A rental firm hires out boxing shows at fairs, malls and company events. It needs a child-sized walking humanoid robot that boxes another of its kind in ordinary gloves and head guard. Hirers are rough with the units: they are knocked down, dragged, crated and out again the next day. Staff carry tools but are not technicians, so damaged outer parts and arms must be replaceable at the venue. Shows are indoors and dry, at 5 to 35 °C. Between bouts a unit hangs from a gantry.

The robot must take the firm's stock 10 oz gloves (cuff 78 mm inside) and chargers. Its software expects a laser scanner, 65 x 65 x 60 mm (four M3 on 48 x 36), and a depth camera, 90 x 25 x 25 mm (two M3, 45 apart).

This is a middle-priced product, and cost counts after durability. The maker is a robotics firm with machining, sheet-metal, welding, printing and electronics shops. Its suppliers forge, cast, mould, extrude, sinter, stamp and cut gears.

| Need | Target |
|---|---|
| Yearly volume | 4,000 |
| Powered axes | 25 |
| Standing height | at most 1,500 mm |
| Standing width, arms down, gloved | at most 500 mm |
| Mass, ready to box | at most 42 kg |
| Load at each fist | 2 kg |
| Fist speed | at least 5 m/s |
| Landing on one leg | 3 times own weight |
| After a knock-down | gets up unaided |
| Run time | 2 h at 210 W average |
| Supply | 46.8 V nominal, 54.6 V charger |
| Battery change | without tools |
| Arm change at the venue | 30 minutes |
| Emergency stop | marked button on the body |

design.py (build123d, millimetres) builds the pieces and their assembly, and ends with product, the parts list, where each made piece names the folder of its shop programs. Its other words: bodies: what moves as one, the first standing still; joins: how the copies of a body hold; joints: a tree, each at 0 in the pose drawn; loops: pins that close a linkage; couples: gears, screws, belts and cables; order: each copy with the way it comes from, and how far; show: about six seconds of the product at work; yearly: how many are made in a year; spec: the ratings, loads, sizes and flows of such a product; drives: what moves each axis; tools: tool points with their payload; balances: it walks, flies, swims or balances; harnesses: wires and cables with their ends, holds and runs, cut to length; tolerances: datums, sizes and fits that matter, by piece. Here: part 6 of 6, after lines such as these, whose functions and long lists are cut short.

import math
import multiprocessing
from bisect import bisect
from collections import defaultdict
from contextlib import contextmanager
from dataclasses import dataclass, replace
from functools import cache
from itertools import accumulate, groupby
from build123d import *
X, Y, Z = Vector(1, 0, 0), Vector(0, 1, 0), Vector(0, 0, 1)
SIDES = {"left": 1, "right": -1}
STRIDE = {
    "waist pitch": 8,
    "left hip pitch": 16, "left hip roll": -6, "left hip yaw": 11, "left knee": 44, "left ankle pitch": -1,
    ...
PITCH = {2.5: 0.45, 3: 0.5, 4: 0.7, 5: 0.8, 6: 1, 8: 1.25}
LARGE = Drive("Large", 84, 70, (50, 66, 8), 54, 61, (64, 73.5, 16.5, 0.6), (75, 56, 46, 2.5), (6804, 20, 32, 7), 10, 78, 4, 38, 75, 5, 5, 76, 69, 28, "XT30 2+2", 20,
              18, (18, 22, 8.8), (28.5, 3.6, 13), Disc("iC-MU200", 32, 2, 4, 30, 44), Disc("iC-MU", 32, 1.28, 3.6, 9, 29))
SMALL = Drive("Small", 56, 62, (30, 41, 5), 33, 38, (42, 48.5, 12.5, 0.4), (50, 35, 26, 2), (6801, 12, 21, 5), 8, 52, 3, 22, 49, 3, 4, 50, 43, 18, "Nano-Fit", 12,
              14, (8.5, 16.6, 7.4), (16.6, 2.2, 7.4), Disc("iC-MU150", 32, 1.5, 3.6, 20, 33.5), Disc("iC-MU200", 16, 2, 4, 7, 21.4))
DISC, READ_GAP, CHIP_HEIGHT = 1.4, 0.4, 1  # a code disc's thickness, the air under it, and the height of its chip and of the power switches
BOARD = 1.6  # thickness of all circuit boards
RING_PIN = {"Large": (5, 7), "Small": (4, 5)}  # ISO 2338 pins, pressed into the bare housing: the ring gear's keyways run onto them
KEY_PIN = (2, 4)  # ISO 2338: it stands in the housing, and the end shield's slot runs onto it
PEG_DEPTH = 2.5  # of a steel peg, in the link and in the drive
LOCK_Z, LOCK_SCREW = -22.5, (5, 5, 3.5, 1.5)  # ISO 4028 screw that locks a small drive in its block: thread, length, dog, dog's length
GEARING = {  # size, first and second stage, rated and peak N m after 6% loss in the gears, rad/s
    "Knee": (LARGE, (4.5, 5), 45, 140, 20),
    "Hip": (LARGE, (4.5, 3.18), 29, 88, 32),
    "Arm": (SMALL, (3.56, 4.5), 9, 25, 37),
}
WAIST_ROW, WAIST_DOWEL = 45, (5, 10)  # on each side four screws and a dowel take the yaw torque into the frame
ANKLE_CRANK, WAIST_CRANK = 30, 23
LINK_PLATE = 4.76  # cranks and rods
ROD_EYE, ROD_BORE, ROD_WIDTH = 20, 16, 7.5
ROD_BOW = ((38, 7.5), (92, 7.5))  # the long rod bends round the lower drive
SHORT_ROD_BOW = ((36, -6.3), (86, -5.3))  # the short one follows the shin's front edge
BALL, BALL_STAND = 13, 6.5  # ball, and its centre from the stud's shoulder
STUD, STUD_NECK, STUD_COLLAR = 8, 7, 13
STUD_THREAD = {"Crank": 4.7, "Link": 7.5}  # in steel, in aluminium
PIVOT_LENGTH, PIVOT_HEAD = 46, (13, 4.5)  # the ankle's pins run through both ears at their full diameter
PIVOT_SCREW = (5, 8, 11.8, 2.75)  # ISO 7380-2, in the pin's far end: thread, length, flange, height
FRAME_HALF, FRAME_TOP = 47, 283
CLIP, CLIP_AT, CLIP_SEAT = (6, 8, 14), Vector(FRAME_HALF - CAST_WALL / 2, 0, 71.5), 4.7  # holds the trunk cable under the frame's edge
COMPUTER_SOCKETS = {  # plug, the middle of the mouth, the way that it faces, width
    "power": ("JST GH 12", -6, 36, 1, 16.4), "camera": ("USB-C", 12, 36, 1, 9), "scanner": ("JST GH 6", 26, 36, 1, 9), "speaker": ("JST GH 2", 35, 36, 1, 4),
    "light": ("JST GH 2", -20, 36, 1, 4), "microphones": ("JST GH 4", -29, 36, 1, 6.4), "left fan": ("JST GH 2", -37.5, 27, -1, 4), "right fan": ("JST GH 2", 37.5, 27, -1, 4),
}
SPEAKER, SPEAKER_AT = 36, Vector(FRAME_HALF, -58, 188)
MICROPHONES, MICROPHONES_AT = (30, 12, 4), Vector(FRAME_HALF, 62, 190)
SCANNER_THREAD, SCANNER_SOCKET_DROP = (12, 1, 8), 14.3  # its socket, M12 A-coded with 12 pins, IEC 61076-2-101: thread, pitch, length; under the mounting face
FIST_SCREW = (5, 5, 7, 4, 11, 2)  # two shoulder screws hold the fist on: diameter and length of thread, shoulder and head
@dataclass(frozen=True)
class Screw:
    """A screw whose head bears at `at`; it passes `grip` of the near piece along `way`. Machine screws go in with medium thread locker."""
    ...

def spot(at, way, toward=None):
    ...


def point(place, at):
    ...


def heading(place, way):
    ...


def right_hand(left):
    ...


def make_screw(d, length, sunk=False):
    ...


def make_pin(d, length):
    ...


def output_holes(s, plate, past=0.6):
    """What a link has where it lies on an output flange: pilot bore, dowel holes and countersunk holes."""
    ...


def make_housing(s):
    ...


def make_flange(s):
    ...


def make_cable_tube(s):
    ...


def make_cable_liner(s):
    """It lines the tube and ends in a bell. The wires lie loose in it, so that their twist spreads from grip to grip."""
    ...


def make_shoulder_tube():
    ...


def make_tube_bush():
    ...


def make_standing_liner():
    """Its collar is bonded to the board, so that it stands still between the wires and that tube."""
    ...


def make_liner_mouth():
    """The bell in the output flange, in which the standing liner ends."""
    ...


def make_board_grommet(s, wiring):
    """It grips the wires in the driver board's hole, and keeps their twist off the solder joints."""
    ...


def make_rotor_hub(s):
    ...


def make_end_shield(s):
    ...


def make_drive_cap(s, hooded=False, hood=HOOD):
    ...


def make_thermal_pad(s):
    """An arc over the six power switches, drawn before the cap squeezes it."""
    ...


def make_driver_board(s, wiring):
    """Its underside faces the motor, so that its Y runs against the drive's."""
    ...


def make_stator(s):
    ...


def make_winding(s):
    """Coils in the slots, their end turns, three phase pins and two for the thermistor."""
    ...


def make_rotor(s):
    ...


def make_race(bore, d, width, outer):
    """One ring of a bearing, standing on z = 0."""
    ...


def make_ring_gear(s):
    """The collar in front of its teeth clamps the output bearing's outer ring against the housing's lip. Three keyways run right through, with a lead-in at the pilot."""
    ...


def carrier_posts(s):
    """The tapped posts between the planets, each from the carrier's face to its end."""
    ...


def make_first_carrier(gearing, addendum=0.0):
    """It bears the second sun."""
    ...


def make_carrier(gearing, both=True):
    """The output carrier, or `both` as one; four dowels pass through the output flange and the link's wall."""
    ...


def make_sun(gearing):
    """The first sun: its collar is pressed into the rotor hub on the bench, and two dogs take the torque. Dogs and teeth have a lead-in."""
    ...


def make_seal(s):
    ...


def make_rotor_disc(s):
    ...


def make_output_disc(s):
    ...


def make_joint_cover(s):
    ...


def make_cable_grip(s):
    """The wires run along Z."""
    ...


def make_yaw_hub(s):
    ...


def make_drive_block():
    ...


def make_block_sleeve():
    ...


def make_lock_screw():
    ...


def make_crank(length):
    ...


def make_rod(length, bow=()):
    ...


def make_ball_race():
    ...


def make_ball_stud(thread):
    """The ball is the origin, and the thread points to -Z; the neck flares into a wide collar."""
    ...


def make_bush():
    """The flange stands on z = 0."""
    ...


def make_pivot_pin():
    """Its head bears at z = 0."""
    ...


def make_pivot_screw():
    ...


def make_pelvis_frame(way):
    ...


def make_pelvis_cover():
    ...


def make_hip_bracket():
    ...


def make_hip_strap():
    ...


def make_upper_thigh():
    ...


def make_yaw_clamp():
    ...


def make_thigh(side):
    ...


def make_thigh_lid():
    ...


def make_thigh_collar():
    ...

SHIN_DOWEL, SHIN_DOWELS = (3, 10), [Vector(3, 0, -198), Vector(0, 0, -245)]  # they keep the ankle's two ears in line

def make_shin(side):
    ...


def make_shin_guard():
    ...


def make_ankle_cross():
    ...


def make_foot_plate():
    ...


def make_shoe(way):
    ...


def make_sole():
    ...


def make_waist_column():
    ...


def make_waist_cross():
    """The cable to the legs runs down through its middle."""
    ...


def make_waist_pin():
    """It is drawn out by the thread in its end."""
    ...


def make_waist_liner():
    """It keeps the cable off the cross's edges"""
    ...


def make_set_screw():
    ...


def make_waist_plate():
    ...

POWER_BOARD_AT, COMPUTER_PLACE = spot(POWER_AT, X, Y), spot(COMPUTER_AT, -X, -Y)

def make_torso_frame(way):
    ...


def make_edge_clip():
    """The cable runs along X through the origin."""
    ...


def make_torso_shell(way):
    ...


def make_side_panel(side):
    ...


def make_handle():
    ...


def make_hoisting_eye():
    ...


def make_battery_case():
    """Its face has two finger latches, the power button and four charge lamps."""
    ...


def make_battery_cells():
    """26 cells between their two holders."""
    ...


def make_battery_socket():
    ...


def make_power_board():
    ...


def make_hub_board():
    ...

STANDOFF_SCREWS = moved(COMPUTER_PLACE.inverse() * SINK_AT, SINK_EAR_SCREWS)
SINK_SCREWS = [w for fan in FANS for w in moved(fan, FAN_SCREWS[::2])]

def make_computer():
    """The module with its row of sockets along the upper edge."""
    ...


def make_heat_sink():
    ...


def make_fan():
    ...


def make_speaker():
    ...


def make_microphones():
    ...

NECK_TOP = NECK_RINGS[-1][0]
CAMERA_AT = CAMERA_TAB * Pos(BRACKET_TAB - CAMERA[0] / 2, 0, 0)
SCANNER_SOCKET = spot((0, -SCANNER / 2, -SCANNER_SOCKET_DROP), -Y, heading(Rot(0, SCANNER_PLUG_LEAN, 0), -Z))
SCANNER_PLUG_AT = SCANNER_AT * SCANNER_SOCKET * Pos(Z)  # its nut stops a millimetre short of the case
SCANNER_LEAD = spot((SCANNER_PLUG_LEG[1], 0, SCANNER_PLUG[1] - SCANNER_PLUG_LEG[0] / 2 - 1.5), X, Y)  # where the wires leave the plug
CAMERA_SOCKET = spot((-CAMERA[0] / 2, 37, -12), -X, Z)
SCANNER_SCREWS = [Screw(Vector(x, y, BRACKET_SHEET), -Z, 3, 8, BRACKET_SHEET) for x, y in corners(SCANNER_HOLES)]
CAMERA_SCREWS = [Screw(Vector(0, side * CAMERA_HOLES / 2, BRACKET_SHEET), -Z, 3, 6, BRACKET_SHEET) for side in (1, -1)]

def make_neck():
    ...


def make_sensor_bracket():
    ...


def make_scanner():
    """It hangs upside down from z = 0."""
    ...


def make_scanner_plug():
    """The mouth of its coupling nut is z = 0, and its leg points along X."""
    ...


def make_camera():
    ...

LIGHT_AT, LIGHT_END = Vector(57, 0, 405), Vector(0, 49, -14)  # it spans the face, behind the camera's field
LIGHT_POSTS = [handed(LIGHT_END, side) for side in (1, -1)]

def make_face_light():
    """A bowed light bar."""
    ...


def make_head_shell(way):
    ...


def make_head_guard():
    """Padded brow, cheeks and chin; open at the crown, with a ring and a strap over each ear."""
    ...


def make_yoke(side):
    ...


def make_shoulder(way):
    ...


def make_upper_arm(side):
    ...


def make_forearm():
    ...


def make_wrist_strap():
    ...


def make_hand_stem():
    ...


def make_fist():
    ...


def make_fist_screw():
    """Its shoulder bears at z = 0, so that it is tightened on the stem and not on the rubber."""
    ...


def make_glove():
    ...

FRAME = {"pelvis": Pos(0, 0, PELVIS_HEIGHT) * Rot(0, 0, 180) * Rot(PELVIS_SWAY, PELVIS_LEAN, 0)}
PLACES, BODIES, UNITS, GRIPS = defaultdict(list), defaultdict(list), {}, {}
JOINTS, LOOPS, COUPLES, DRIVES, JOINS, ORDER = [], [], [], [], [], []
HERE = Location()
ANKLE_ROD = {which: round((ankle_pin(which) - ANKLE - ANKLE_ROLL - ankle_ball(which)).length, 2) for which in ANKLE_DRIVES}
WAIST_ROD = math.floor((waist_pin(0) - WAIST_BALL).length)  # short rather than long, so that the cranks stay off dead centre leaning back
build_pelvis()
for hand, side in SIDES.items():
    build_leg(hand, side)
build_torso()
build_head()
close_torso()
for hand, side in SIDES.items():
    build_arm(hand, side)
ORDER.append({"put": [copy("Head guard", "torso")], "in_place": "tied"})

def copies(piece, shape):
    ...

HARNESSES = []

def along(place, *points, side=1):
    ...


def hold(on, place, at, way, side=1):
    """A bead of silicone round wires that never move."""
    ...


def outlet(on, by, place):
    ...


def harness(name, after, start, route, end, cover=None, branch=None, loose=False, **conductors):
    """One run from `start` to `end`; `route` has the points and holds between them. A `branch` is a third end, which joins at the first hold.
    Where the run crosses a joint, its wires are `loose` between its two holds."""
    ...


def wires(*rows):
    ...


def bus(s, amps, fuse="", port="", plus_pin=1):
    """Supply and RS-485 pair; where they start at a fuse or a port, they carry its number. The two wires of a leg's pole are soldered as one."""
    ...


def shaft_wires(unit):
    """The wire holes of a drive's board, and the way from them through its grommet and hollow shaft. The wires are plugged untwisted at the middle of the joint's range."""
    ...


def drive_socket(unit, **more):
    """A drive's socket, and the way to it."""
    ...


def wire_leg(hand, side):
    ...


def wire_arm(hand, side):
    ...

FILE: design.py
def wire_torso():
    torso, frame, board = FRAME["torso"], "Torso frame front-1", "Power board-1"

    def power(number, **more):
        return {"board": board, "ref": f"J{number}", "keyed": "by label and length"} | more

    def computer(name):
        plug, u, v, way, _ = COMPUTER_SOCKETS[name]
        return outlet("Computer-1", plug, torso * COMPUTER_PLACE * spot((u, v, BOARD + 3), Y * way, X)) | {"keyed": "by colour and length"}

    def fine(*nets, amps=0.1):
        colours = ("red", "black", "white", "blue", "green", "yellow")
        return wires(*((net, f"AWG26 PTFE {colour}", amps if k < 2 else 0.05) for k, (net, colour) in enumerate(zip(nets, colours))))

    def neck(x, y):
        return along(torso, (x - 30, 2 * y, 232), (x, y, 268), (x, y, NECK_TOP))

    harness("battery", board, outlet("Battery socket-1", "solder", torso * spot((FRAME_HALF + 2, -75, 132), X + Y, Z)) | {"pitch": 7.2}, [], power(1),
            wires=wires(("GND", "AWG12 silicone black", 20), ("PACK", "AWG12 silicone red", 20)))
    pads, shaft = shaft_wires(waist := UNITS["waist yaw"])
    clip = {"by": "Edge clip-1", "at": point(torso, CLIP_AT), "along": heading(torso, -X), "after": board}
    route = [*along(torso, (55, 0, 78)), clip, *along(torso, (22, 0, 44), (6, 0, 18), (0, 0, 0)), *shaft[::-1]]
    supply = [[net, f"a.{pin}", f"b.{hole}", f"AWG16 PTFE flex {colour}", 8.5] for net, pin, holes, colour in (("OUT1>VBAT", 2, (1, 5), "red"), ("GND", 1, (2, 6), "black")) for hole in holes]
    data = [["A1>A", "c.1", "b.3", "AWG26 PTFE flex white", 0.05], ["B1>B", "c.2", "b.4", "AWG26 PTFE flex blue", 0.05]]
    harness("trunk", waist.grommet, power(3, after=board, fitted_in_place=True), route, pads, "twisted", power(8, after=board, fitted_in_place=True), loose=True, wires=supply + data)
    pelvis = FRAME["pelvis"]
    pads = {"board": "Pelvis board-1", "out": heading(pelvis, (Z - X).normalized())}
    harness("pelvis", "Pelvis board-1", pads | {"ref": "J1"}, along(pelvis, (-55, 3.5, -59)), drive_socket(waist)[0],
            wires=wires(("GND", "AWG12 PTFE flex black", 16), ("VBAT", "AWG12 PTFE flex red", 16)))
    harness("pelvis data", "Pelvis board-1", pads | {"ref": "J4"}, along(pelvis, (-55, -9, -60), (-48, -9, -54)), drive_socket(waist, ref="J5")[0], "twisted",
            wires=wires(("A", "AWG26 PTFE flex white", 0.05), ("B", "AWG26 PTFE flex blue", 0.05)))
    for k, (hand, side) in enumerate(SIDES.items()):
        harness(f"{hand} waist crank", board, power(4 + k), along(torso, (51, 16, 78), (42, 12, 73), (30, 10, 72), side=side),
                drive_socket(UNITS[f"{hand} waist crank"])[0], "twisted", wires=bus(SMALL, 1.5, 2 + k, 2 + k))
        harness(f"{hand} shoulder pitch", board, power(6 + k), [hold(frame, torso, (48.6, 31, 200), Z, side), *along(torso, (43, 43, 227), side=side)],
                drive_socket(UNITS[f"{hand} shoulder pitch"])[0], "twisted", wires=bus(SMALL, 2.5, 4 + k, 2 + k))
        harness(f"{hand} fan", f"Fan-{k + 1}", outlet(f"Fan-{k + 1}", "lead", torso * spot((-67, side * 32, 160), Y * side, Z)), along(torso, (-62, 42, 166), side=side),
                computer(f"{hand} fan"), wires=fine("+12V", "GND"))

    link = [("+12V", "AWG26 PTFE red", 0.8)] * 3 + [("GND", "AWG26 PTFE black", 0.8)] * 3
    link += [(f"{line}{port}", f"AWG28 PTFE {colour}", 0.05) for port in (1, 2, 3) for line, colour in (("A", "white"), ("B", "blue"))]
    harness("computer", "Computer-1", power(2), [hold(frame, torso, (49.2, 4, 196), Z), *along(torso, (42, 4, 213), (-46, 6, 212))], computer("power"), "twisted", wires=wires(*link))
    for name, on, by, at, side, nets in (("speaker", "Speaker-1", "solder", SPEAKER_AT + Vector(4, 0, 12), -1, ("OUT+", "OUT-")),
                                         ("microphones", "Microphone array-1", "lead", MICROPHONES_AT + Vector(2, 0, 6), 1, ("+5V", "GND", "D+", "D-"))):
        route = [hold(frame, torso, (45.6, 40, 209.3), -X, side), *along(torso, (28, 20, 208), (-28, 20, 208), (-50, 30, 209), side=side)]
        harness(name, "Computer-1", outlet(on, by, torso * spot(at, Z, Y)), route, computer(name), "twisted", wires=fine(*nets, amps=0.8))

    scanner = outlet("Laser scanner-1", "M12 12", torso * SCANNER_PLUG_AT * SCANNER_LEAD) | {"drawn": "Scanner plug-1"}
    leads = [[net, start, f"b.{pin}", *rest] for (net, start, _, *rest), pin in zip(fine("+12V", "GND", "TX+", "TX-", "RX+", "RX-", amps=0.6), (1, 2, 4, 5, 6, 7))]
    harness("scanner", "Scanner plug-1", computer("scanner"), [*along(torso, (-50, -22, 214)), *neck(-5, -4), *along(torso, (-16, -18, 365), (-34, -42, 380))], scanner, "twisted", wires=leads)
    camera = outlet("Depth camera-1", "USB-C", torso * CAMERA_AT * CAMERA_SOCKET)
    harness("camera", "Depth camera-1", computer("camera"), [*along(torso, (-50, -8, 226)), *neck(0, 5), *along(torso, (4, 22, 374), (14, 36, 400))], camera,
            cables=[{"kind": "USB cable", "d": 3, "from": "a", "to": "b", "amps": 0.7}])
    harness("light", "@face", computer("light"), [*along(torso, (-50, 16, 218)), *neck(6, -3), *along(torso, (18, -16, 362), (36, -42, 384))],
            outlet("Face light-1", "lead", torso * spot(LIGHT_AT + LIGHT_POSTS[1] - X * 4, -X, Y)), wires=fine("+12V", "GND"))


wire_torso()
for hand, side in SIDES.items():
    wire_leg(hand, side)
    wire_arm(hand, side)


def side_by_side(*jobs):
    """Builds each (function, *arguments) in a process of its own, or one after the other where the system can't fork."""
    if "fork" not in multiprocessing.get_all_start_methods() or multiprocessing.current_process().daemon:
        return [make(*arguments) for make, *arguments in jobs]
    results = []
    for make, *arguments in jobs:
        result, sender = multiprocessing.Pipe(duplex=False)
        multiprocessing.get_context("fork").Process(target=lambda: sender.send(make(*arguments)), daemon=True).start()
        sender.close()
        results.append(result)
    return [result.recv() for result in results]


if __name__ == "__main__":
    outer_shin, inner_shin, back_shell, head_guard = side_by_side((make_shin, 1), (make_shin, -1), (make_torso_shell, -1), (make_head_guard,))
    glove, chest_shell, front_frame, back_frame, outer_thigh, inner_thigh, shoulder_front, forearm = side_by_side(
        (make_glove,), (make_torso_shell, 1), (make_torso_frame, 1), (make_torso_frame, -1), (make_thigh, 1), (make_thigh, -1), (make_shoulder, 1), (make_forearm,))
    shoulder_bracket, shoulder_back, outer_upper_arm, inner_upper_arm, wrist_strap, left_panel, right_panel, skull, visor = side_by_side(
        (make_yoke, -1), (make_shoulder, -1), (make_upper_arm, 1), (make_upper_arm, -1), (make_wrist_strap,),
        (make_side_panel, 1), (make_side_panel, -1), (make_head_shell, -1), (make_head_shell, 1))
    pelvis_cover, hip_bracket, hip_strap, upper_thigh, thigh_lid, shin_guard, foot_plate, shoe, shoe_heel = side_by_side(
        (make_pelvis_cover,), (make_hip_bracket,), (make_hip_strap,), (make_upper_thigh,), (make_thigh_lid,),
        (make_shin_guard,), (make_foot_plate,), (make_shoe, 1), (make_shoe, -1))
    assembly = Compound(children=[
        *copies("Large housing", make_housing(LARGE)),  # Large housing
        *copies("Large output flange", make_flange(LARGE)),  # Large output flange
        *copies("Large rotor hub", make_rotor_hub(LARGE)),  # Large rotor hub
        *copies("Large end shield", make_end_shield(LARGE)),  # Large end shield
        *copies("Large cable tube", make_cable_tube(LARGE)),  # Large cable tube
        *copies("Large drive cap", make_drive_cap(LARGE)),  # Large drive cap
        *copies("Large hooded cap", make_drive_cap(LARGE, hooded=True)),  # Large hooded cap
        *copies("Large driver board", make_driver_board(LARGE, "Large")),  # Large driver board
        *copies("Large stator", make_stator(LARGE)),  # Large stator
        *copies("Large winding", make_winding(LARGE)),  # Large winding
        *copies("Large rotor", make_rotor(LARGE)),  # Large rotor
        *copies("Large crossed roller outer ring", make_race(*LARGE.roller, outer=True)),  # Large crossed roller outer ring
        *copies("Large rotor bearing outer ring", make_race(*LARGE.ball[1:], outer=True)),  # Large rotor bearing outer ring
        *copies("Large crossed roller inner ring", make_race(*LARGE.roller, outer=False)),  # Large crossed roller inner ring
        *copies("Large rotor bearing inner ring", make_race(*LARGE.ball[1:], outer=False)),  # Large rotor bearing inner ring
        *copies("Large ring pin", make_pin(*RING_PIN["Large"])),  # Large ring pin
        *copies("Large key pin", make_pin(*KEY_PIN)),  # Large key pin
        *copies("Large peg", make_pin(LARGE.peg, 2 * PEG_DEPTH)),  # Large peg
        *copies("Large cable liner", make_cable_liner(LARGE)),  # Large cable liner
        *copies("Large thermal pad", make_thermal_pad(LARGE)),  # Large thermal pad
        *copies("Large board grommet", make_board_grommet(LARGE, "Large")),  # Large board grommet
        *copies("Large cable grip", make_cable_grip(LARGE)),  # Large cable grip
        *copies("Large output seal", make_seal(LARGE)),  # Large output seal
        *copies("Large rotor encoder ring", make_rotor_disc(LARGE)),  # Large rotor encoder ring
        *copies("Large output encoder ring", make_output_disc(LARGE)),  # Large output encoder ring
        *copies("Small housing", make_housing(SMALL)),  # Small housing
        *copies("Small output flange", make_flange(SMALL)),  # Small output flange
        *copies("Small rotor hub", make_rotor_hub(SMALL)),  # Small rotor hub
        *copies("Small end shield", make_end_shield(SMALL)),  # Small end shield
        *copies("Small cable tube", make_cable_tube(SMALL)),  # Small cable tube
        *copies("Small drive cap", make_drive_cap(SMALL)),  # Small drive cap
        *copies("Small hooded cap", make_drive_cap(SMALL, hooded=True)),  # Small hooded cap
        *copies("Small driver board", make_driver_board(SMALL, "Small")),  # Small driver board
        *copies("Small stator", make_stator(SMALL)),  # Small stator
        *copies("Small winding", make_winding(SMALL)),  # Small winding
        *copies("Small rotor", make_rotor(SMALL)),  # Small rotor
        *copies("Small crossed roller outer ring", make_race(*SMALL.roller, outer=True)),  # Small crossed roller outer ring
        *copies("Small rotor bearing outer ring", make_race(*SMALL.ball[1:], outer=True)),  # Small rotor bearing outer ring
        *copies("Small crossed roller inner ring", make_race(*SMALL.roller, outer=False)),  # Small crossed roller inner ring
        *copies("Small rotor bearing inner ring", make_race(*SMALL.ball[1:], outer=False)),  # Small rotor bearing inner ring
        *copies("Small ring pin", make_pin(*RING_PIN["Small"])),  # Small ring pin
        *copies("Small key pin", make_pin(*KEY_PIN)),  # Small key pin
        *copies("Small peg", make_pin(SMALL.peg, 2 * PEG_DEPTH)),  # Small peg
        *copies("Small cable liner", make_cable_liner(SMALL)),  # Small cable liner
        *copies("Small thermal pad", make_thermal_pad(SMALL)),  # Small thermal pad
        *copies("Small board grommet", make_board_grommet(SMALL, "Small")),  # Small board grommet
        *copies("Small cable grip", make_cable_grip(SMALL)),  # Small cable grip
        *copies("Small output seal", make_seal(SMALL)),  # Small output seal
        *copies("Small rotor encoder ring", make_rotor_disc(SMALL)),  # Small rotor encoder ring
        *copies("Small output encoder ring", make_output_disc(SMALL)),  # Small output encoder ring
        *copies("Waist driver board", make_driver_board(LARGE, "Waist")),  # Waist driver board
        *copies("Waist board grommet", make_board_grommet(LARGE, "Waist")),  # Waist board grommet
        *copies("Shoulder cable tube", make_shoulder_tube()),  # Shoulder cable tube
        *copies("Tube bush", make_tube_bush()),  # Tube bush
        *copies("Standing liner", make_standing_liner()),  # Standing liner
        *copies("Liner mouth", make_liner_mouth()),  # Liner mouth
        *copies("Knee ring gear", make_ring_gear(LARGE)),  # Knee ring gear
        *copies("Knee planet carrier", make_carrier("Knee")),  # Knee planet carrier
        *copies("Knee sun", make_sun("Knee")),  # Knee sun
        *copies("Hip ring gear", make_ring_gear(LARGE)),  # Hip ring gear
        *copies("Hip planet carrier", make_carrier("Hip")),  # Hip planet carrier
        *copies("Hip sun", make_sun("Hip")),  # Hip sun
        *copies("Arm ring gear", make_ring_gear(SMALL)),  # Arm ring gear
        *copies("Arm planet carrier", make_carrier("Arm")),  # Arm planet carrier
        *copies("Arm output carrier", make_carrier("Arm", both=False)),  # Arm output carrier
        *copies("Arm first carrier", make_first_carrier("Arm")),  # Arm first carrier
        *copies("Arm sun", make_sun("Arm")),  # Arm sun
        *copies("Pelvis frame front", make_pelvis_frame(1)),  # Pelvis frame front
        *copies("Pelvis frame back", make_pelvis_frame(-1)),  # Pelvis frame back
        *copies("Pelvis cover", pelvis_cover),  # Pelvis cover
        *copies("Pelvis board", make_hub_board()),  # Pelvis board
        *copies("Left hip bracket", hip_bracket),  # Left hip bracket
        *copies("Right hip bracket", right_hand(hip_bracket)),  # Right hip bracket
        *copies("Left hip strap", hip_strap),  # Left hip strap
        *copies("Right hip strap", right_hand(hip_strap)),  # Right hip strap
        *copies("Upper thigh", upper_thigh),  # Upper thigh
        *copies("Hip yaw clamp", make_yaw_clamp()),  # Hip yaw clamp
        *copies("Thigh collar", make_thigh_collar()),  # Thigh collar
        *copies("Left cable cover", thigh_lid),  # Left cable cover
        *copies("Right cable cover", right_hand(thigh_lid)),  # Right cable cover
        *copies("Knee drive cap", make_drive_cap(LARGE, True, 0)),  # Knee drive cap
        *copies("Thigh hub", make_yaw_hub(LARGE)),  # Thigh hub
        *copies("Large joint cover", make_joint_cover(LARGE)),  # Large joint cover
        *copies("Small joint cover", make_joint_cover(SMALL)),  # Small joint cover
        *copies("Left outer thigh", outer_thigh),  # Left outer thigh
        *copies("Right outer thigh", right_hand(outer_thigh)),  # Right outer thigh
        *copies("Left outer shin", outer_shin),  # Left outer shin
        *copies("Right outer shin", right_hand(outer_shin)),  # Right outer shin
        *copies("Left outer upper arm", outer_upper_arm),  # Left outer upper arm
        *copies("Right outer upper arm", right_hand(outer_upper_arm)),  # Right outer upper arm
        *copies("Left inner thigh", inner_thigh),  # Left inner thigh
        *copies("Right inner thigh", right_hand(inner_thigh)),  # Right inner thigh
        *copies("Left inner shin", inner_shin),  # Left inner shin
        *copies("Right inner shin", right_hand(inner_shin)),  # Right inner shin
        *copies("Left inner upper arm", inner_upper_arm),  # Left inner upper arm
        *copies("Right inner upper arm", right_hand(inner_upper_arm)),  # Right inner upper arm
        *copies("Shin guard", shin_guard),  # Shin guard
        *copies("Drive block", make_drive_block()),  # Drive block
        *copies("Block sleeve", make_block_sleeve()),  # Block sleeve
        *copies("Lock screw", make_lock_screw()),  # Lock screw
        *copies("Shin dowel", make_pin(*SHIN_DOWEL)),  # Shin dowel
        *copies("Ankle crank", make_crank(ANKLE_CRANK)),  # Ankle crank
        *copies("Waist crank", make_crank(WAIST_CRANK)),  # Waist crank
        *copies("Long ankle rod", make_rod(ANKLE_ROD["upper"], ROD_BOW)),  # Long ankle rod
        *copies("Short ankle rod", make_rod(ANKLE_ROD["lower"], SHORT_ROD_BOW)),  # Short ankle rod
        *copies("Waist rod", make_rod(WAIST_ROD)),  # Waist rod
        *copies("Crank ball race", make_ball_race()),  # Crank ball race
        *copies("Crank ball stud", make_ball_stud(STUD_THREAD["Crank"])),  # Crank ball stud
        *copies("Link ball race", make_ball_race()),  # Link ball race
        *copies("Link ball stud", make_ball_stud(STUD_THREAD["Link"])),  # Link ball stud
        *copies("Ankle cross", make_ankle_cross()),  # Ankle cross
        *copies("Cross bush", make_bush()),  # Cross bush
        *copies("Ankle pivot", make_pivot_pin()),  # Ankle pivot
        *copies("Pivot screw", make_pivot_screw()),  # Pivot screw
        *copies("Foot plate", foot_plate),  # Foot plate
        *copies("Shoe", shoe),  # Shoe
        *copies("Shoe heel", shoe_heel),  # Shoe heel
        *copies("Sole", make_sole()),  # Sole
        *copies("Waist column", make_waist_column()),  # Waist column
        *copies("Waist cross", make_waist_cross()),  # Waist cross
        *copies("Waist liner", make_waist_liner()),  # Waist liner
        *copies("Waist pin", make_waist_pin()),  # Waist pin
        *copies("Set screw", make_set_screw()),  # Set screw
        *copies("Waist plate", make_waist_plate()),  # Waist plate
        *copies("Waist dowel", make_pin(*WAIST_DOWEL)),  # Waist dowel
        *copies("Torso frame front", front_frame),  # Torso frame front
        *copies("Torso frame back", back_frame),  # Torso frame back
        *copies("Chest shell", chest_shell),  # Chest shell
        *copies("Back shell", back_shell),  # Back shell
        *copies("Left side panel", left_panel),  # Left side panel
        *copies("Right side panel", right_panel),  # Right side panel
        *copies("Handle", make_handle()),  # Handle
        *copies("Hoisting eye", make_hoisting_eye()),  # Hoisting eye
        *copies("Battery case", make_battery_case()),  # Battery case
        *copies("Battery cells", make_battery_cells()),  # Battery cells
        *copies("Battery socket", make_battery_socket()),  # Battery socket
        *copies("Edge clip", make_edge_clip()),  # Edge clip
        *copies("Power board", make_power_board()),  # Power board
        *copies("Computer", make_computer()),  # Computer
        *copies("Heat sink", make_heat_sink()),  # Heat sink
        *copies("Fan", make_fan()),  # Fan
        *copies("Speaker", make_speaker()),  # Speaker
        *copies("Microphone array", make_microphones()),  # Microphone array
        *copies("Neck", make_neck()),  # Neck
        *copies("Sensor bracket", make_sensor_bracket()),  # Sensor bracket
        *copies("Laser scanner", make_scanner()),  # Laser scanner
        *copies("Scanner plug", make_scanner_plug()),  # Scanner plug
        *copies("Depth camera", make_camera()),  # Depth camera
        *copies("Face light", make_face_light()),  # Face light
        *copies("Skull", skull),  # Skull
        *copies("Visor", visor),  # Visor
        *copies("Left shoulder bracket", shoulder_bracket),  # Left shoulder bracket
        *copies("Right shoulder bracket", right_hand(shoulder_bracket)),  # Right shoulder bracket
        *copies("Shoulder cap", make_yoke(1)),  # Shoulder cap
        *copies("Left shoulder front", shoulder_front),  # Left shoulder front
        *copies("Right shoulder front", right_hand(shoulder_front)),  # Right shoulder front
        *copies("Left shoulder back", shoulder_back),  # Left shoulder back
        *copies("Right shoulder back", right_hand(shoulder_back)),  # Right shoulder back
        *copies("Left forearm", forearm),  # Left forearm
        *copies("Right forearm", right_hand(forearm)),  # Right forearm
        *copies("Left wrist strap", wrist_strap),  # Left wrist strap
        *copies("Right wrist strap", right_hand(wrist_strap)),  # Right wrist strap
        *copies("Hand stem", make_hand_stem()),  # Hand stem
        *copies("Fist", make_fist()),  # Fist
        *copies("Fist screw", make_fist_screw()),  # Fist screw
        *copies("Left glove", glove),  # Left glove
        *copies("Right glove", right_hand(glove)),  # Right glove
        *copies("Head guard", head_guard),  # Head guard
        *copies("Cap screw M2.5x10", make_screw(2.5, 10)),  # Cap screw M2.5x10
        *copies("Cap screw M2.5x12", make_screw(2.5, 12)),  # Cap screw M2.5x12
        *copies("Cap screw M2.5x5", make_screw(2.5, 5)),  # Cap screw M2.5x5
        *copies("Cap screw M2.5x6", make_screw(2.5, 6)),  # Cap screw M2.5x6
        *copies("Cap screw M3x12", make_screw(3, 12)),  # Cap screw M3x12
        *copies("Cap screw M3x6", make_screw(3, 6)),  # Cap screw M3x6
        *copies("Cap screw M3x8", make_screw(3, 8)),  # Cap screw M3x8
        *copies("Cap screw M4x10", make_screw(4, 10)),  # Cap screw M4x10
        *copies("Cap screw M4x16", make_screw(4, 16)),  # Cap screw M4x16
        *copies("Cap screw M4x30", make_screw(4, 30)),  # Cap screw M4x30
        *copies("Cap screw M4x40", make_screw(4, 40)),  # Cap screw M4x40
        *copies("Cap screw M5x12", make_screw(5, 12)),  # Cap screw M5x12
        *copies("Cap screw M5x16", make_screw(5, 16)),  # Cap screw M5x16
        *copies("Countersunk screw M3x10", make_screw(3, 10, sunk=True)),  # Countersunk screw M3x10
        *copies("Countersunk screw M3x20", make_screw(3, 20, sunk=True)),  # Countersunk screw M3x20
        *copies("Countersunk screw M3x8", make_screw(3, 8, sunk=True)),  # Countersunk screw M3x8
        *copies("Countersunk screw M4x10", make_screw(4, 10, sunk=True)),  # Countersunk screw M4x10
        *copies("Countersunk screw M4x12", make_screw(4, 12, sunk=True)),  # Countersunk screw M4x12
        *copies("Countersunk screw M4x25", make_screw(4, 25, sunk=True)),  # Countersunk screw M4x25
        *copies("Countersunk screw M5x12", make_screw(5, 12, sunk=True)),  # Countersunk screw M5x12
        *copies("Tapping screw 2.2x9.5", make_screw(2.2, 9.5)),  # Tapping screw 2.2x9.5
        *copies("Tapping screw 2.9x9.5", make_screw(2.9, 9.5)),  # Tapping screw 2.9x9.5
    ])

# ================================================================ product
DIE_CAST, SILVER, BLACK = "aluminium A380", "#c9c8c6 paint", "black paint"
LARGE_MOTOR = "frameless torque motor 75 x 20, bore 46, 48 V, 2.2 N m, 6.6 N m peak, with thermistor"
SMALL_MOTOR = "frameless torque motor 50 x 20, bore 26, 48 V, 0.6 N m, 1.7 N m peak, with thermistor"
BATTERY_PACK = "lithium-ion battery pack 13S2P, 46.8 V 10 Ah, with protection board, thermistor, power button and spring latch"
CRANK_BANDS = {"datums": [Vector(12, 4, 0), Z * LINK_PLATE / 2],  # pilot bore and dowel holes are reamed in one jig
               "features": [{"at": hole.at + Z * LINK_PLATE / 2, "size": "H7", "position": 0.04} for hole in output_holes(SMALL, LINK_PLATE) if hole.ream]}


def made(name, material, finish):
    return {name: {"folder": name.lower().replace(" ", "_"), "material": material, "finish": finish}}


def bought(name, material, finish, grams, **more):
    return {"bought": name, "material": material, "finish": finish, "grams": grams, **more}


def reducer(gearing):
    s, stages, _, peak, _ = GEARING[gearing]
    return f"hollow two-stage planetary reducer set {s.gear[1]} mm, module {s.gear[3]}, {math.prod(stages):.1f}:1, {peak} N m"

def code_disc(disc, grams):
    name = f"magnetic nonius code disc {disc.d} x {disc.bore} x {DISC}, {disc.pairs} and {disc.pairs - 1} pole pairs, poles {disc.pole} wide, for {disc.chip}"
    return bought(name, "bonded ferrite on steel", "blackened steel", grams)


def ball_joint(end):
    # Race and stud come swaged together, and the stud is screwed in through the eye
    return f"spherical plain bearing {ROD_BORE} x 4.4 with ball stud M{STUD}, thread {STUD_THREAD[end]} long, tilts 35 degrees"


def stud_thread(d, start, length):
    return {"male": True, "d": d, "pitch": PITCH[d], "from": Z * start, "to": Z * (start - length)}


def tapped_for(screws):
    return [{"male": False, "d": w.d, "pitch": PITCH[w.d], "from": w.joint, "to": w.joint + w.way * w.tapped.tap} for w in screws]


def socket_thread(male, place, length):
    return {"male": male, "d": SCANNER_THREAD[0], "pitch": SCANNER_THREAD[1], "from": place.position, "to": point(place, Z * length)}


def post_threads(s):
    return [{"male": False, "d": s.screw, "pitch": PITCH[s.screw], "from": start, "to": end} for start, end in carrier_posts(s)]


def stance(angles, seconds):
    return {"move": {joint: angle - STRIDE.get(joint, 0) for joint, angle in angles.items()}, "seconds": seconds}


def limbs(left, right):
    return {f"left {joint}": angle for joint, angle in left.items()} | {f"right {joint}": angle for joint, angle in right.items()}


NEXT_STRIDE = limbs({"hip pitch": -46, "hip roll": 1, "hip yaw": 0, "knee": 44, "ankle pitch": -14, "shoulder pitch": 29, "shoulder roll": 20, "elbow": 64},
                    {"hip pitch": 16, "hip roll": -2, "hip yaw": -8, "knee": 48, "ankle pitch": 5, "shoulder pitch": -23, "shoulder roll": -20, "elbow": 27})
ON_GUARD = limbs({"hip pitch": -48, "hip roll": 12, "hip yaw": 8, "knee": 66, "ankle pitch": -24, "ankle roll": -8,
                  "shoulder pitch": -40, "shoulder roll": 22, "shoulder yaw": -8, "elbow": -20, "wrist roll": 0},
                 {"hip pitch": -26, "hip roll": -14, "hip yaw": -16, "knee": 66, "ankle pitch": -36, "ankle roll": 8,
                  "shoulder pitch": -40, "shoulder roll": -22, "shoulder yaw": 8, "elbow": -20, "wrist roll": 0}) | {"waist yaw": 0, "waist roll": 0, "waist pitch": 4}
JAB = limbs({"shoulder pitch": -88, "shoulder roll": 14, "elbow": 78, "wrist roll": 80}, {}) | {"waist yaw": -25, "waist roll": 6}
CROSS = ON_GUARD | limbs({}, {"shoulder pitch": -88, "shoulder roll": -14, "elbow": 78, "wrist roll": -80}) | {"waist yaw": 35, "waist roll": -6, "waist pitch": 12}

product = {
    "name": "Boxing humanoid robot, 25 axes",
    "yearly": 4000,
    "pieces": {
        **made("Large housing", "aluminium 6061-T6", "black anodised aluminium"),
        **made("Large output flange", "aluminium 7075-T6", "aluminium"),
        **made("Large rotor hub", "aluminium 7075-T6", "aluminium"),
        **made("Large end shield", "aluminium 6061-T6", "black anodised aluminium"),
        **made("Large cable tube", "stainless steel 304", "stainless steel"),
        **made("Large drive cap", DIE_CAST, BLACK),
        **made("Large hooded cap", DIE_CAST, BLACK),
        **made("Large driver board", "FR4", "green"),
        "Large stator": bought(LARGE_MOTOR, "laminated silicon steel", "steel", 245),
        "Large winding": bought(LARGE_MOTOR, "copper, potted", "copper", 105),
        "Large rotor": bought(LARGE_MOTOR, "steel ring with neodymium magnets", "nickel", 105),
        "Large crossed roller outer ring": bought("crossed roller bearing 50 x 66 x 8", "bearing steel", "ground steel", 42),
        "Large rotor bearing outer ring": {"bought": "BEARING 6804"},
        "Large crossed roller inner ring": bought("crossed roller bearing 50 x 66 x 8", "bearing steel", "ground steel", 38),
        "Large rotor bearing inner ring": {"bought": "BEARING 6804"},
        "Large ring pin": {"bought": "ISO2338 5x7"},
        "Large key pin": {"bought": "ISO2338 2x4"},
        "Large peg": {"bought": "ISO2338 5x5"},
        "Large cable liner": bought("flanged PTFE sleeve 7.4 x 8 x 62, neck 8.2", "PTFE", "white plastic", 1.2),
        "Large thermal pad": bought("self-adhesive thermal gap pad 1.5 mm, soft, 6 W/mK, die-cut", "silicone rubber", "grey rubber", 1.3),
        "Large board grommet": bought("slit cable grommet 3.4 x 9 x 1.6, with collar", "silicone rubber", "black rubber", 0.1),
        "Large cable grip": bought("slit strain-relief grommet 12 x 6.5 x 5, bore 3.4", "silicone rubber", "black rubber", 0.4),
        "Large output seal": bought("rotary lip seal 54 x 61 x 2.6, moulded to order", "rubber NBR", "black rubber", 2),
        "Large rotor encoder ring": code_disc(LARGE.rotor_disc, 6),
        "Large output encoder ring": code_disc(LARGE.output_disc, 4),
        **made("Small housing", "aluminium 6061-T6", "black anodised aluminium"),
        **made("Small output flange", "aluminium 7075-T6", "aluminium"),
        **made("Small rotor hub", "aluminium 7075-T6", "aluminium"),
        **made("Small end shield", "aluminium 6061-T6", "black anodised aluminium"),
        **made("Small cable tube", "stainless steel 304", "stainless steel"),
        **made("Small drive cap", DIE_CAST, BLACK),
        **made("Small hooded cap", DIE_CAST, BLACK),
        **made("Small driver board", "FR4", "green"),
        "Small stator": bought(SMALL_MOTOR, "laminated silicon steel", "steel", 122),
        "Small winding": bought(SMALL_MOTOR, "copper, potted", "copper", 50),
        "Small rotor": bought(SMALL_MOTOR, "steel ring with neodymium magnets", "nickel", 53),
        "Small crossed roller outer ring": bought("crossed roller bearing 30 x 41 x 5", "bearing steel", "ground steel", 12),
        "Small rotor bearing outer ring": {"bought": "BEARING 6801"},
        "Small crossed roller inner ring": bought("crossed roller bearing 30 x 41 x 5", "bearing steel", "ground steel", 10),
        "Small rotor bearing inner ring": {"bought": "BEARING 6801"},
        "Small ring pin": {"bought": "ISO2338 4x5"},
        "Small key pin": {"bought": "ISO2338 2x4"},
        "Small peg": {"bought": "ISO2338 4x5"},
        "Small cable liner": bought("flanged PTFE sleeve 5.4 x 6 x 54, neck 6.2", "PTFE", "white plastic", 0.8),
        "Small thermal pad": bought("self-adhesive thermal gap pad 1.5 mm, soft, 6 W/mK, die-cut", "silicone rubber", "grey rubber", 0.5),
        "Small board grommet": bought("slit cable grommet 2.2 x 7 x 1.6, with collar", "silicone rubber", "black rubber", 0.1),
        "Small cable grip": bought("slit strain-relief grommet 12 x 6.5 x 5, bore 2.2", "silicone rubber", "black rubber", 0.4),
        "Small output seal": bought("rotary lip seal 33 x 38 x 2.6, moulded to order", "rubber NBR", "black rubber", 1),
        "Small rotor encoder ring": code_disc(SMALL.rotor_disc, 4),
        "Small output encoder ring": code_disc(SMALL.output_disc, 2),
        **made("Waist driver board", "FR4", "green"),
        "Waist board grommet": bought("slit cable grommet 5 x 9 x 1.6, with collar", "silicone rubber", "black rubber", 0.1),
        **made("Shoulder cable tube", "stainless steel 304", "stainless steel"),
        "Tube bush": bought("flanged polymer plain bearing 8 x 9 x 22, flange 13", "PA66, self-lubricating", "grey plastic", 0.5),
        "Standing liner": bought("flanged nylon sleeve 5.1 x 5.7 x 45", "PA6", "white plastic", 0.3),
        "Liner mouth": bought("bell-mouthed PTFE sleeve 5.4 x 7.2 x 12", "PTFE", "white plastic", 0.5),
        "Knee ring gear": bought(reducer("Knee"), "nitrided steel", "steel", 135),
        "Knee planet carrier": bought(reducer("Knee"), "hardened steel", "steel", 180, threads=post_threads(LARGE)),
        "Knee sun": bought(reducer("Knee"), "hardened steel", "steel", 20),
        "Hip ring gear": bought(reducer("Hip"), "nitrided steel", "steel", 135),
        "Hip planet carrier": bought(reducer("Hip"), "hardened steel", "steel", 180, threads=post_threads(LARGE)),
        "Hip sun": bought(reducer("Hip"), "hardened steel", "steel", 20),
        "Arm ring gear": bought(reducer("Arm"), "nitrided steel", "steel", 49),
        "Arm planet carrier": bought(reducer("Arm"), "hardened steel", "steel", 56, threads=post_threads(SMALL)),
        "Arm output carrier": bought(reducer("Arm"), "hardened steel", "steel", 35, threads=post_threads(SMALL)),
        "Arm first carrier": bought(reducer("Arm"), "hardened steel", "steel", 21),
        "Arm sun": bought(reducer("Arm"), "hardened steel", "steel", 10),
        **made("Pelvis frame front", DIE_CAST, BLACK),
        **made("Pelvis frame back", DIE_CAST, BLACK),
        **made("Pelvis cover", "PC-ABS", SILVER),
        **made("Pelvis board", "FR4", "green"),
        **made("Left hip bracket", DIE_CAST, BLACK),
        **made("Right hip bracket", DIE_CAST, BLACK),
        **made("Left hip strap", DIE_CAST, BLACK),
        **made("Right hip strap", DIE_CAST, BLACK),
        **made("Upper thigh", DIE_CAST, SILVER),
        **made("Hip yaw clamp", DIE_CAST, SILVER),
        **made("Thigh collar", "PC-ABS", SILVER),
        **made("Left cable cover", "PC-ABS", SILVER),
        **made("Right cable cover", "PC-ABS", SILVER),
        **made("Knee drive cap", DIE_CAST, BLACK),
        **made("Thigh hub", "aluminium 6061-T6", "aluminium"),
        **made("Large joint cover", "PC-ABS", SILVER),
        **made("Small joint cover", "PC-ABS", SILVER),
        **made("Left outer thigh", DIE_CAST, SILVER),
        **made("Right outer thigh", DIE_CAST, SILVER),
        **made("Left outer shin", DIE_CAST, SILVER),
        **made("Right outer shin", DIE_CAST, SILVER),
        **made("Left outer upper arm", DIE_CAST, SILVER),
        **made("Right outer upper arm", DIE_CAST, SILVER),
        **made("Left inner thigh", DIE_CAST, SILVER),
        **made("Right inner thigh", DIE_CAST, SILVER),
        **made("Left inner shin", DIE_CAST, SILVER),
        **made("Right inner shin", DIE_CAST, SILVER),
        **made("Left inner upper arm", DIE_CAST, SILVER),
        **made("Right inner upper arm", DIE_CAST, SILVER),
        **made("Shin guard", "PC-ABS", SILVER),
        **made("Drive block", DIE_CAST, BLACK),
        "Block sleeve": bought("hollow dowel 6 m6 x 4.3 x 12", "hardened steel", "ground steel", 1.3),
        "Lock screw": bought("dog-point set screw M5 x 5, ISO 4028", "alloy steel 45H", "blackened steel", 0.5, threads=[stud_thread(LOCK_SCREW[0], 0, LOCK_SCREW[1] - LOCK_SCREW[3])]),
        "Shin dowel": {"bought": "ISO2338 3x10"},
        **made("Ankle crank", "steel C45", "zinc steel"),
        **made("Waist crank", "steel C45", "zinc steel"),
        **made("Long ankle rod", "steel C45", BLACK),
        **made("Short ankle rod", "steel C45", BLACK),
        **made("Waist rod", "steel C45", "zinc steel"),
        "Crank ball race": bought(ball_joint("Crank"), "bearing steel", "steel", 2.5),
        "Crank ball stud": bought(ball_joint("Crank"), "bearing steel", "chrome", 11, threads=[stud_thread(STUD, -BALL_STAND, STUD_THREAD["Crank"])]),
        "Link ball race": bought(ball_joint("Link"), "bearing steel", "steel", 2.5),
        "Link ball stud": bought(ball_joint("Link"), "bearing steel", "chrome", 11, threads=[stud_thread(STUD, -BALL_STAND, STUD_THREAD["Link"])]),
        **made("Ankle cross", "aluminium 7075-T6", "black anodised aluminium"),
        "Cross bush": bought("flanged composite bush 8 x 10 x 7.5, flange 15", "steel, lined with bronze and PTFE", "steel", 2.5),
        "Ankle pivot": bought("hardened and ground pivot pin 8 m6 x 46 with head, end tapped M5", "alloy steel", "blackened steel", 21, threads=tapped_for([Screw(Z * -PIVOT_LENGTH, Z, *PIVOT_SCREW[:2], 0)])),
        "Pivot screw": bought("flanged button head screw M5 x 8, ISO 7380-2", "alloy steel 10.9", "blackened steel", 2.5, threads=[stud_thread(PIVOT_SCREW[0], 0, PIVOT_SCREW[1])]),
        **made("Foot plate", DIE_CAST, BLACK),
        **made("Shoe", "PC-ABS", "#1e1e20 plastic"),
        **made("Shoe heel", "PC-ABS", "#1e1e20 plastic"),
        **made("Sole", "rubber NR", "black rubber"),
        **made("Waist column", DIE_CAST, BLACK),
        **made("Waist cross", "aluminium 7075-T6", "black anodised aluminium"),
        "Waist liner": bought("nylon sleeve 9.4 x 11 x 16", "PA6", "black plastic", 0.5),
        "Waist pin": bought("hardened dowel pin 8 m6 x 16 with pulling thread, ISO 8735", "hardened steel", "ground steel", 5),
        "Set screw": {"bought": "ISO4026 M3x4"},
        **made("Waist plate", DIE_CAST, BLACK),
        "Waist dowel": {"bought": "ISO2338 5x10"},
        **made("Torso frame front", DIE_CAST, BLACK),
        **made("Torso frame back", DIE_CAST, BLACK),
        **made("Chest shell", "PC-ABS", SILVER),
        **made("Back shell", "PC-ABS", SILVER),
        **made("Left side panel", "PC-ABS", "#77757a plastic"),
        **made("Right side panel", "PC-ABS", "#77757a plastic"),
        **made("Handle", DIE_CAST, BLACK),
        "Hoisting eye": bought("long-shouldered lifting eye bolt M5", "stainless steel", "stainless steel", 14, threads=[stud_thread(5, 0, 6)]),
        "Battery case": bought(BATTERY_PACK, "PC-ABS V0", "#6c6a6e plastic", 520),
        "Battery cells": bought(BATTERY_PACK, "lithium-ion cells", "#2a6fb0 plastic", 1980),
        "Battery socket": bought("blade battery connector, 2 poles, 60 V 60 A", "nylon, plated copper", "black plastic", 25),
        "Edge clip": bought("sprung edge clip for a 5 mm cable, for walls to 3 mm", "PA66", "black plastic", 0.5),
        **made("Power board", "FR4", "green"),
        "Computer": bought("eight-core computer module 12 V 15 W, with radio, inertial unit, audio amplifier and four RS-485 ports", "FR4", "green", 75, threads=tapped_for(STANDOFF_SCREWS)),
        "Heat sink": bought("finned heat sink 72 x 40 x 9", "aluminium", "black anodised aluminium", 35, threads=tapped_for(SINK_SCREWS)),
        "Fan": bought("axial fan 30 x 30 x 7, 12 V 0.6 W", "PBT", "black plastic", 6),
        "Speaker": bought("loudspeaker 36 x 12, 4 ohm 5 W", "steel, paper", "black plastic", 24),
        "Microphone array": bought("four-microphone array module, 5 V, USB", "FR4", "black plastic", 4),
        **made("Neck", DIE_CAST, BLACK),
        **made("Sensor bracket", "aluminium 5052-H32", "black anodised aluminium"),
        "Laser scanner": bought("3D laser scanner 65 x 65 x 60, 360 x 59 degrees, 12 V 6.5 W, M12 socket", "aluminium", "dark grey paint", 265,
                                threads=[*tapped_for(SCANNER_SCREWS), socket_thread(True, SCANNER_SOCKET, SCANNER_THREAD[2])]),
        "Scanner plug": bought("M12 plug, 12 pins, A-coded, angled, moulded on its leads", "TPU, nickel-plated brass", "black plastic", 14, threads=[socket_thread(False, HERE, SCANNER_THREAD[2] - 1)]),
        "Depth camera": bought("depth camera 90 x 25 x 25, USB-C", "aluminium", "aluminium", 72, threads=tapped_for(CAMERA_SCREWS)),
        "Face light": bought("blue LED light bar 12 V 1 W", "polycarbonate", "#35b6ff plastic", 4),
        **made("Skull", "PC-ABS", "#242428 plastic"),
        **made("Visor", "PC", "#0b2038 plastic"),
        **made("Left shoulder bracket", DIE_CAST, SILVER),
        **made("Right shoulder bracket", DIE_CAST, SILVER),
        **made("Shoulder cap", DIE_CAST, SILVER),
        **made("Left shoulder front", DIE_CAST, SILVER),
        **made("Right shoulder front", DIE_CAST, SILVER),
        **made("Left shoulder back", DIE_CAST, SILVER),
        **made("Right shoulder back", DIE_CAST, SILVER),
        **made("Left forearm", DIE_CAST, SILVER),
        **made("Right forearm", DIE_CAST, SILVER),
        **made("Left wrist strap", DIE_CAST, BLACK),
        **made("Right wrist strap", DIE_CAST, BLACK),
        **made("Hand stem", "aluminium 6061-T6", "aluminium"),
        **made("Fist", "rubber NR", "black rubber"),
        "Fist screw": bought("low-head shoulder screw 7 x 4, M5 x 5, head 11", "stainless steel", "stainless steel", 3.5, threads=[stud_thread(FIST_SCREW[0], 0, FIST_SCREW[1])]),
        "Left glove": bought("boxing glove 10 oz with wrist strap, left", "foam", "#c8102e plastic", 285),  # under a sewn cover
        "Right glove": bought("boxing glove 10 oz with wrist strap, right", "foam", "#c8102e plastic", 285),  # under a sewn cover
        "Head guard": bought("boxing head guard with cheek pads, laced at the back", "foam", "#c8102e plastic", 300),  # under a sewn cover
        "Cap screw M2.5x10": {"bought": "ISO4762 M2.5x10", "finish": "blackened steel"},
        "Cap screw M2.5x12": {"bought": "ISO4762 M2.5x12", "finish": "blackened steel"},
        "Cap screw M2.5x5": {"bought": "ISO4762 M2.5x5", "finish": "zinc steel"},
        "Cap screw M2.5x6": {"bought": "ISO4762 M2.5x6", "finish": "blackened steel"},
        "Cap screw M3x12": {"bought": "ISO4762 M3x12", "finish": "blackened steel"},
        "Cap screw M3x6": {"bought": "ISO4762 M3x6", "finish": "blackened steel"},
        "Cap screw M3x8": {"bought": "ISO4762 M3x8", "finish": "blackened steel"},
        "Cap screw M4x10": {"bought": "ISO4762 M4x10", "finish": "blackened steel"},
        "Cap screw M4x16": {"bought": "ISO4762 M4x16", "finish": "blackened steel"},
        "Cap screw M4x30": {"bought": "ISO4762 M4x30", "finish": "blackened steel"},
        "Cap screw M4x40": {"bought": "ISO4762 M4x40", "finish": "blackened steel"},
        "Cap screw M5x12": {"bought": "ISO4762 M5x12", "finish": "blackened steel"},
        "Cap screw M5x16": {"bought": "ISO4762 M5x16", "finish": "blackened steel"},
        "Countersunk screw M3x10": {"bought": "ISO10642 M3x10", "finish": "blackened steel"},
        "Countersunk screw M3x20": {"bought": "ISO10642 M3x20", "finish": "blackened steel"},
        "Countersunk screw M3x8": {"bought": "ISO10642 M3x8", "finish": "blackened steel"},
        "Countersunk screw M4x10": {"bought": "ISO10642 M4x10", "finish": "zinc steel"},
        "Countersunk screw M4x12": {"bought": "ISO10642 M4x12", "finish": "blackened steel"},
        "Countersunk screw M4x25": {"bought": "ISO10642 M4x25", "finish": "blackened steel"},
        "Countersunk screw M5x12": {"bought": "ISO10642 M5x12", "finish": "blackened steel"},
        "Tapping screw 2.2x9.5": {"bought": "TAPPING 2.2x9.5", "finish": "blackened steel"},
        "Tapping screw 2.9x9.5": {"bought": "TAPPING 2.9x9.5", "finish": "blackened steel"},
    },
    "bodies": BODIES,
    "joins": JOINS,
    "joints": JOINTS,
    "loops": LOOPS,
    "couples": COUPLES,
    "drives": DRIVES,
    "tools": [{"on": f"Fist-{k}", "at": point(FRAME[f"{hand} hand"], X * 130), "payload_kg": 2} for k, hand in enumerate(SIDES, 1)],
    "tolerances": {"Ankle crank": CRANK_BANDS, "Waist crank": CRANK_BANDS},
    "balances": True,
    "order": ORDER,
    "harnesses": HARNESSES,
    "show": [stance(NEXT_STRIDE, 1.2), stance(ON_GUARD, 1.2), stance(JAB, 0.7), stance(CROSS, 0.9), stance(ON_GUARD, 0.8),
             stance({joint: STRIDE.get(joint, 0) for joint in ON_GUARD}, 1.2)],
    "spec": {"grams": 35900, "volts": 46.8, "watts": 210, "run_hours": 2},
}
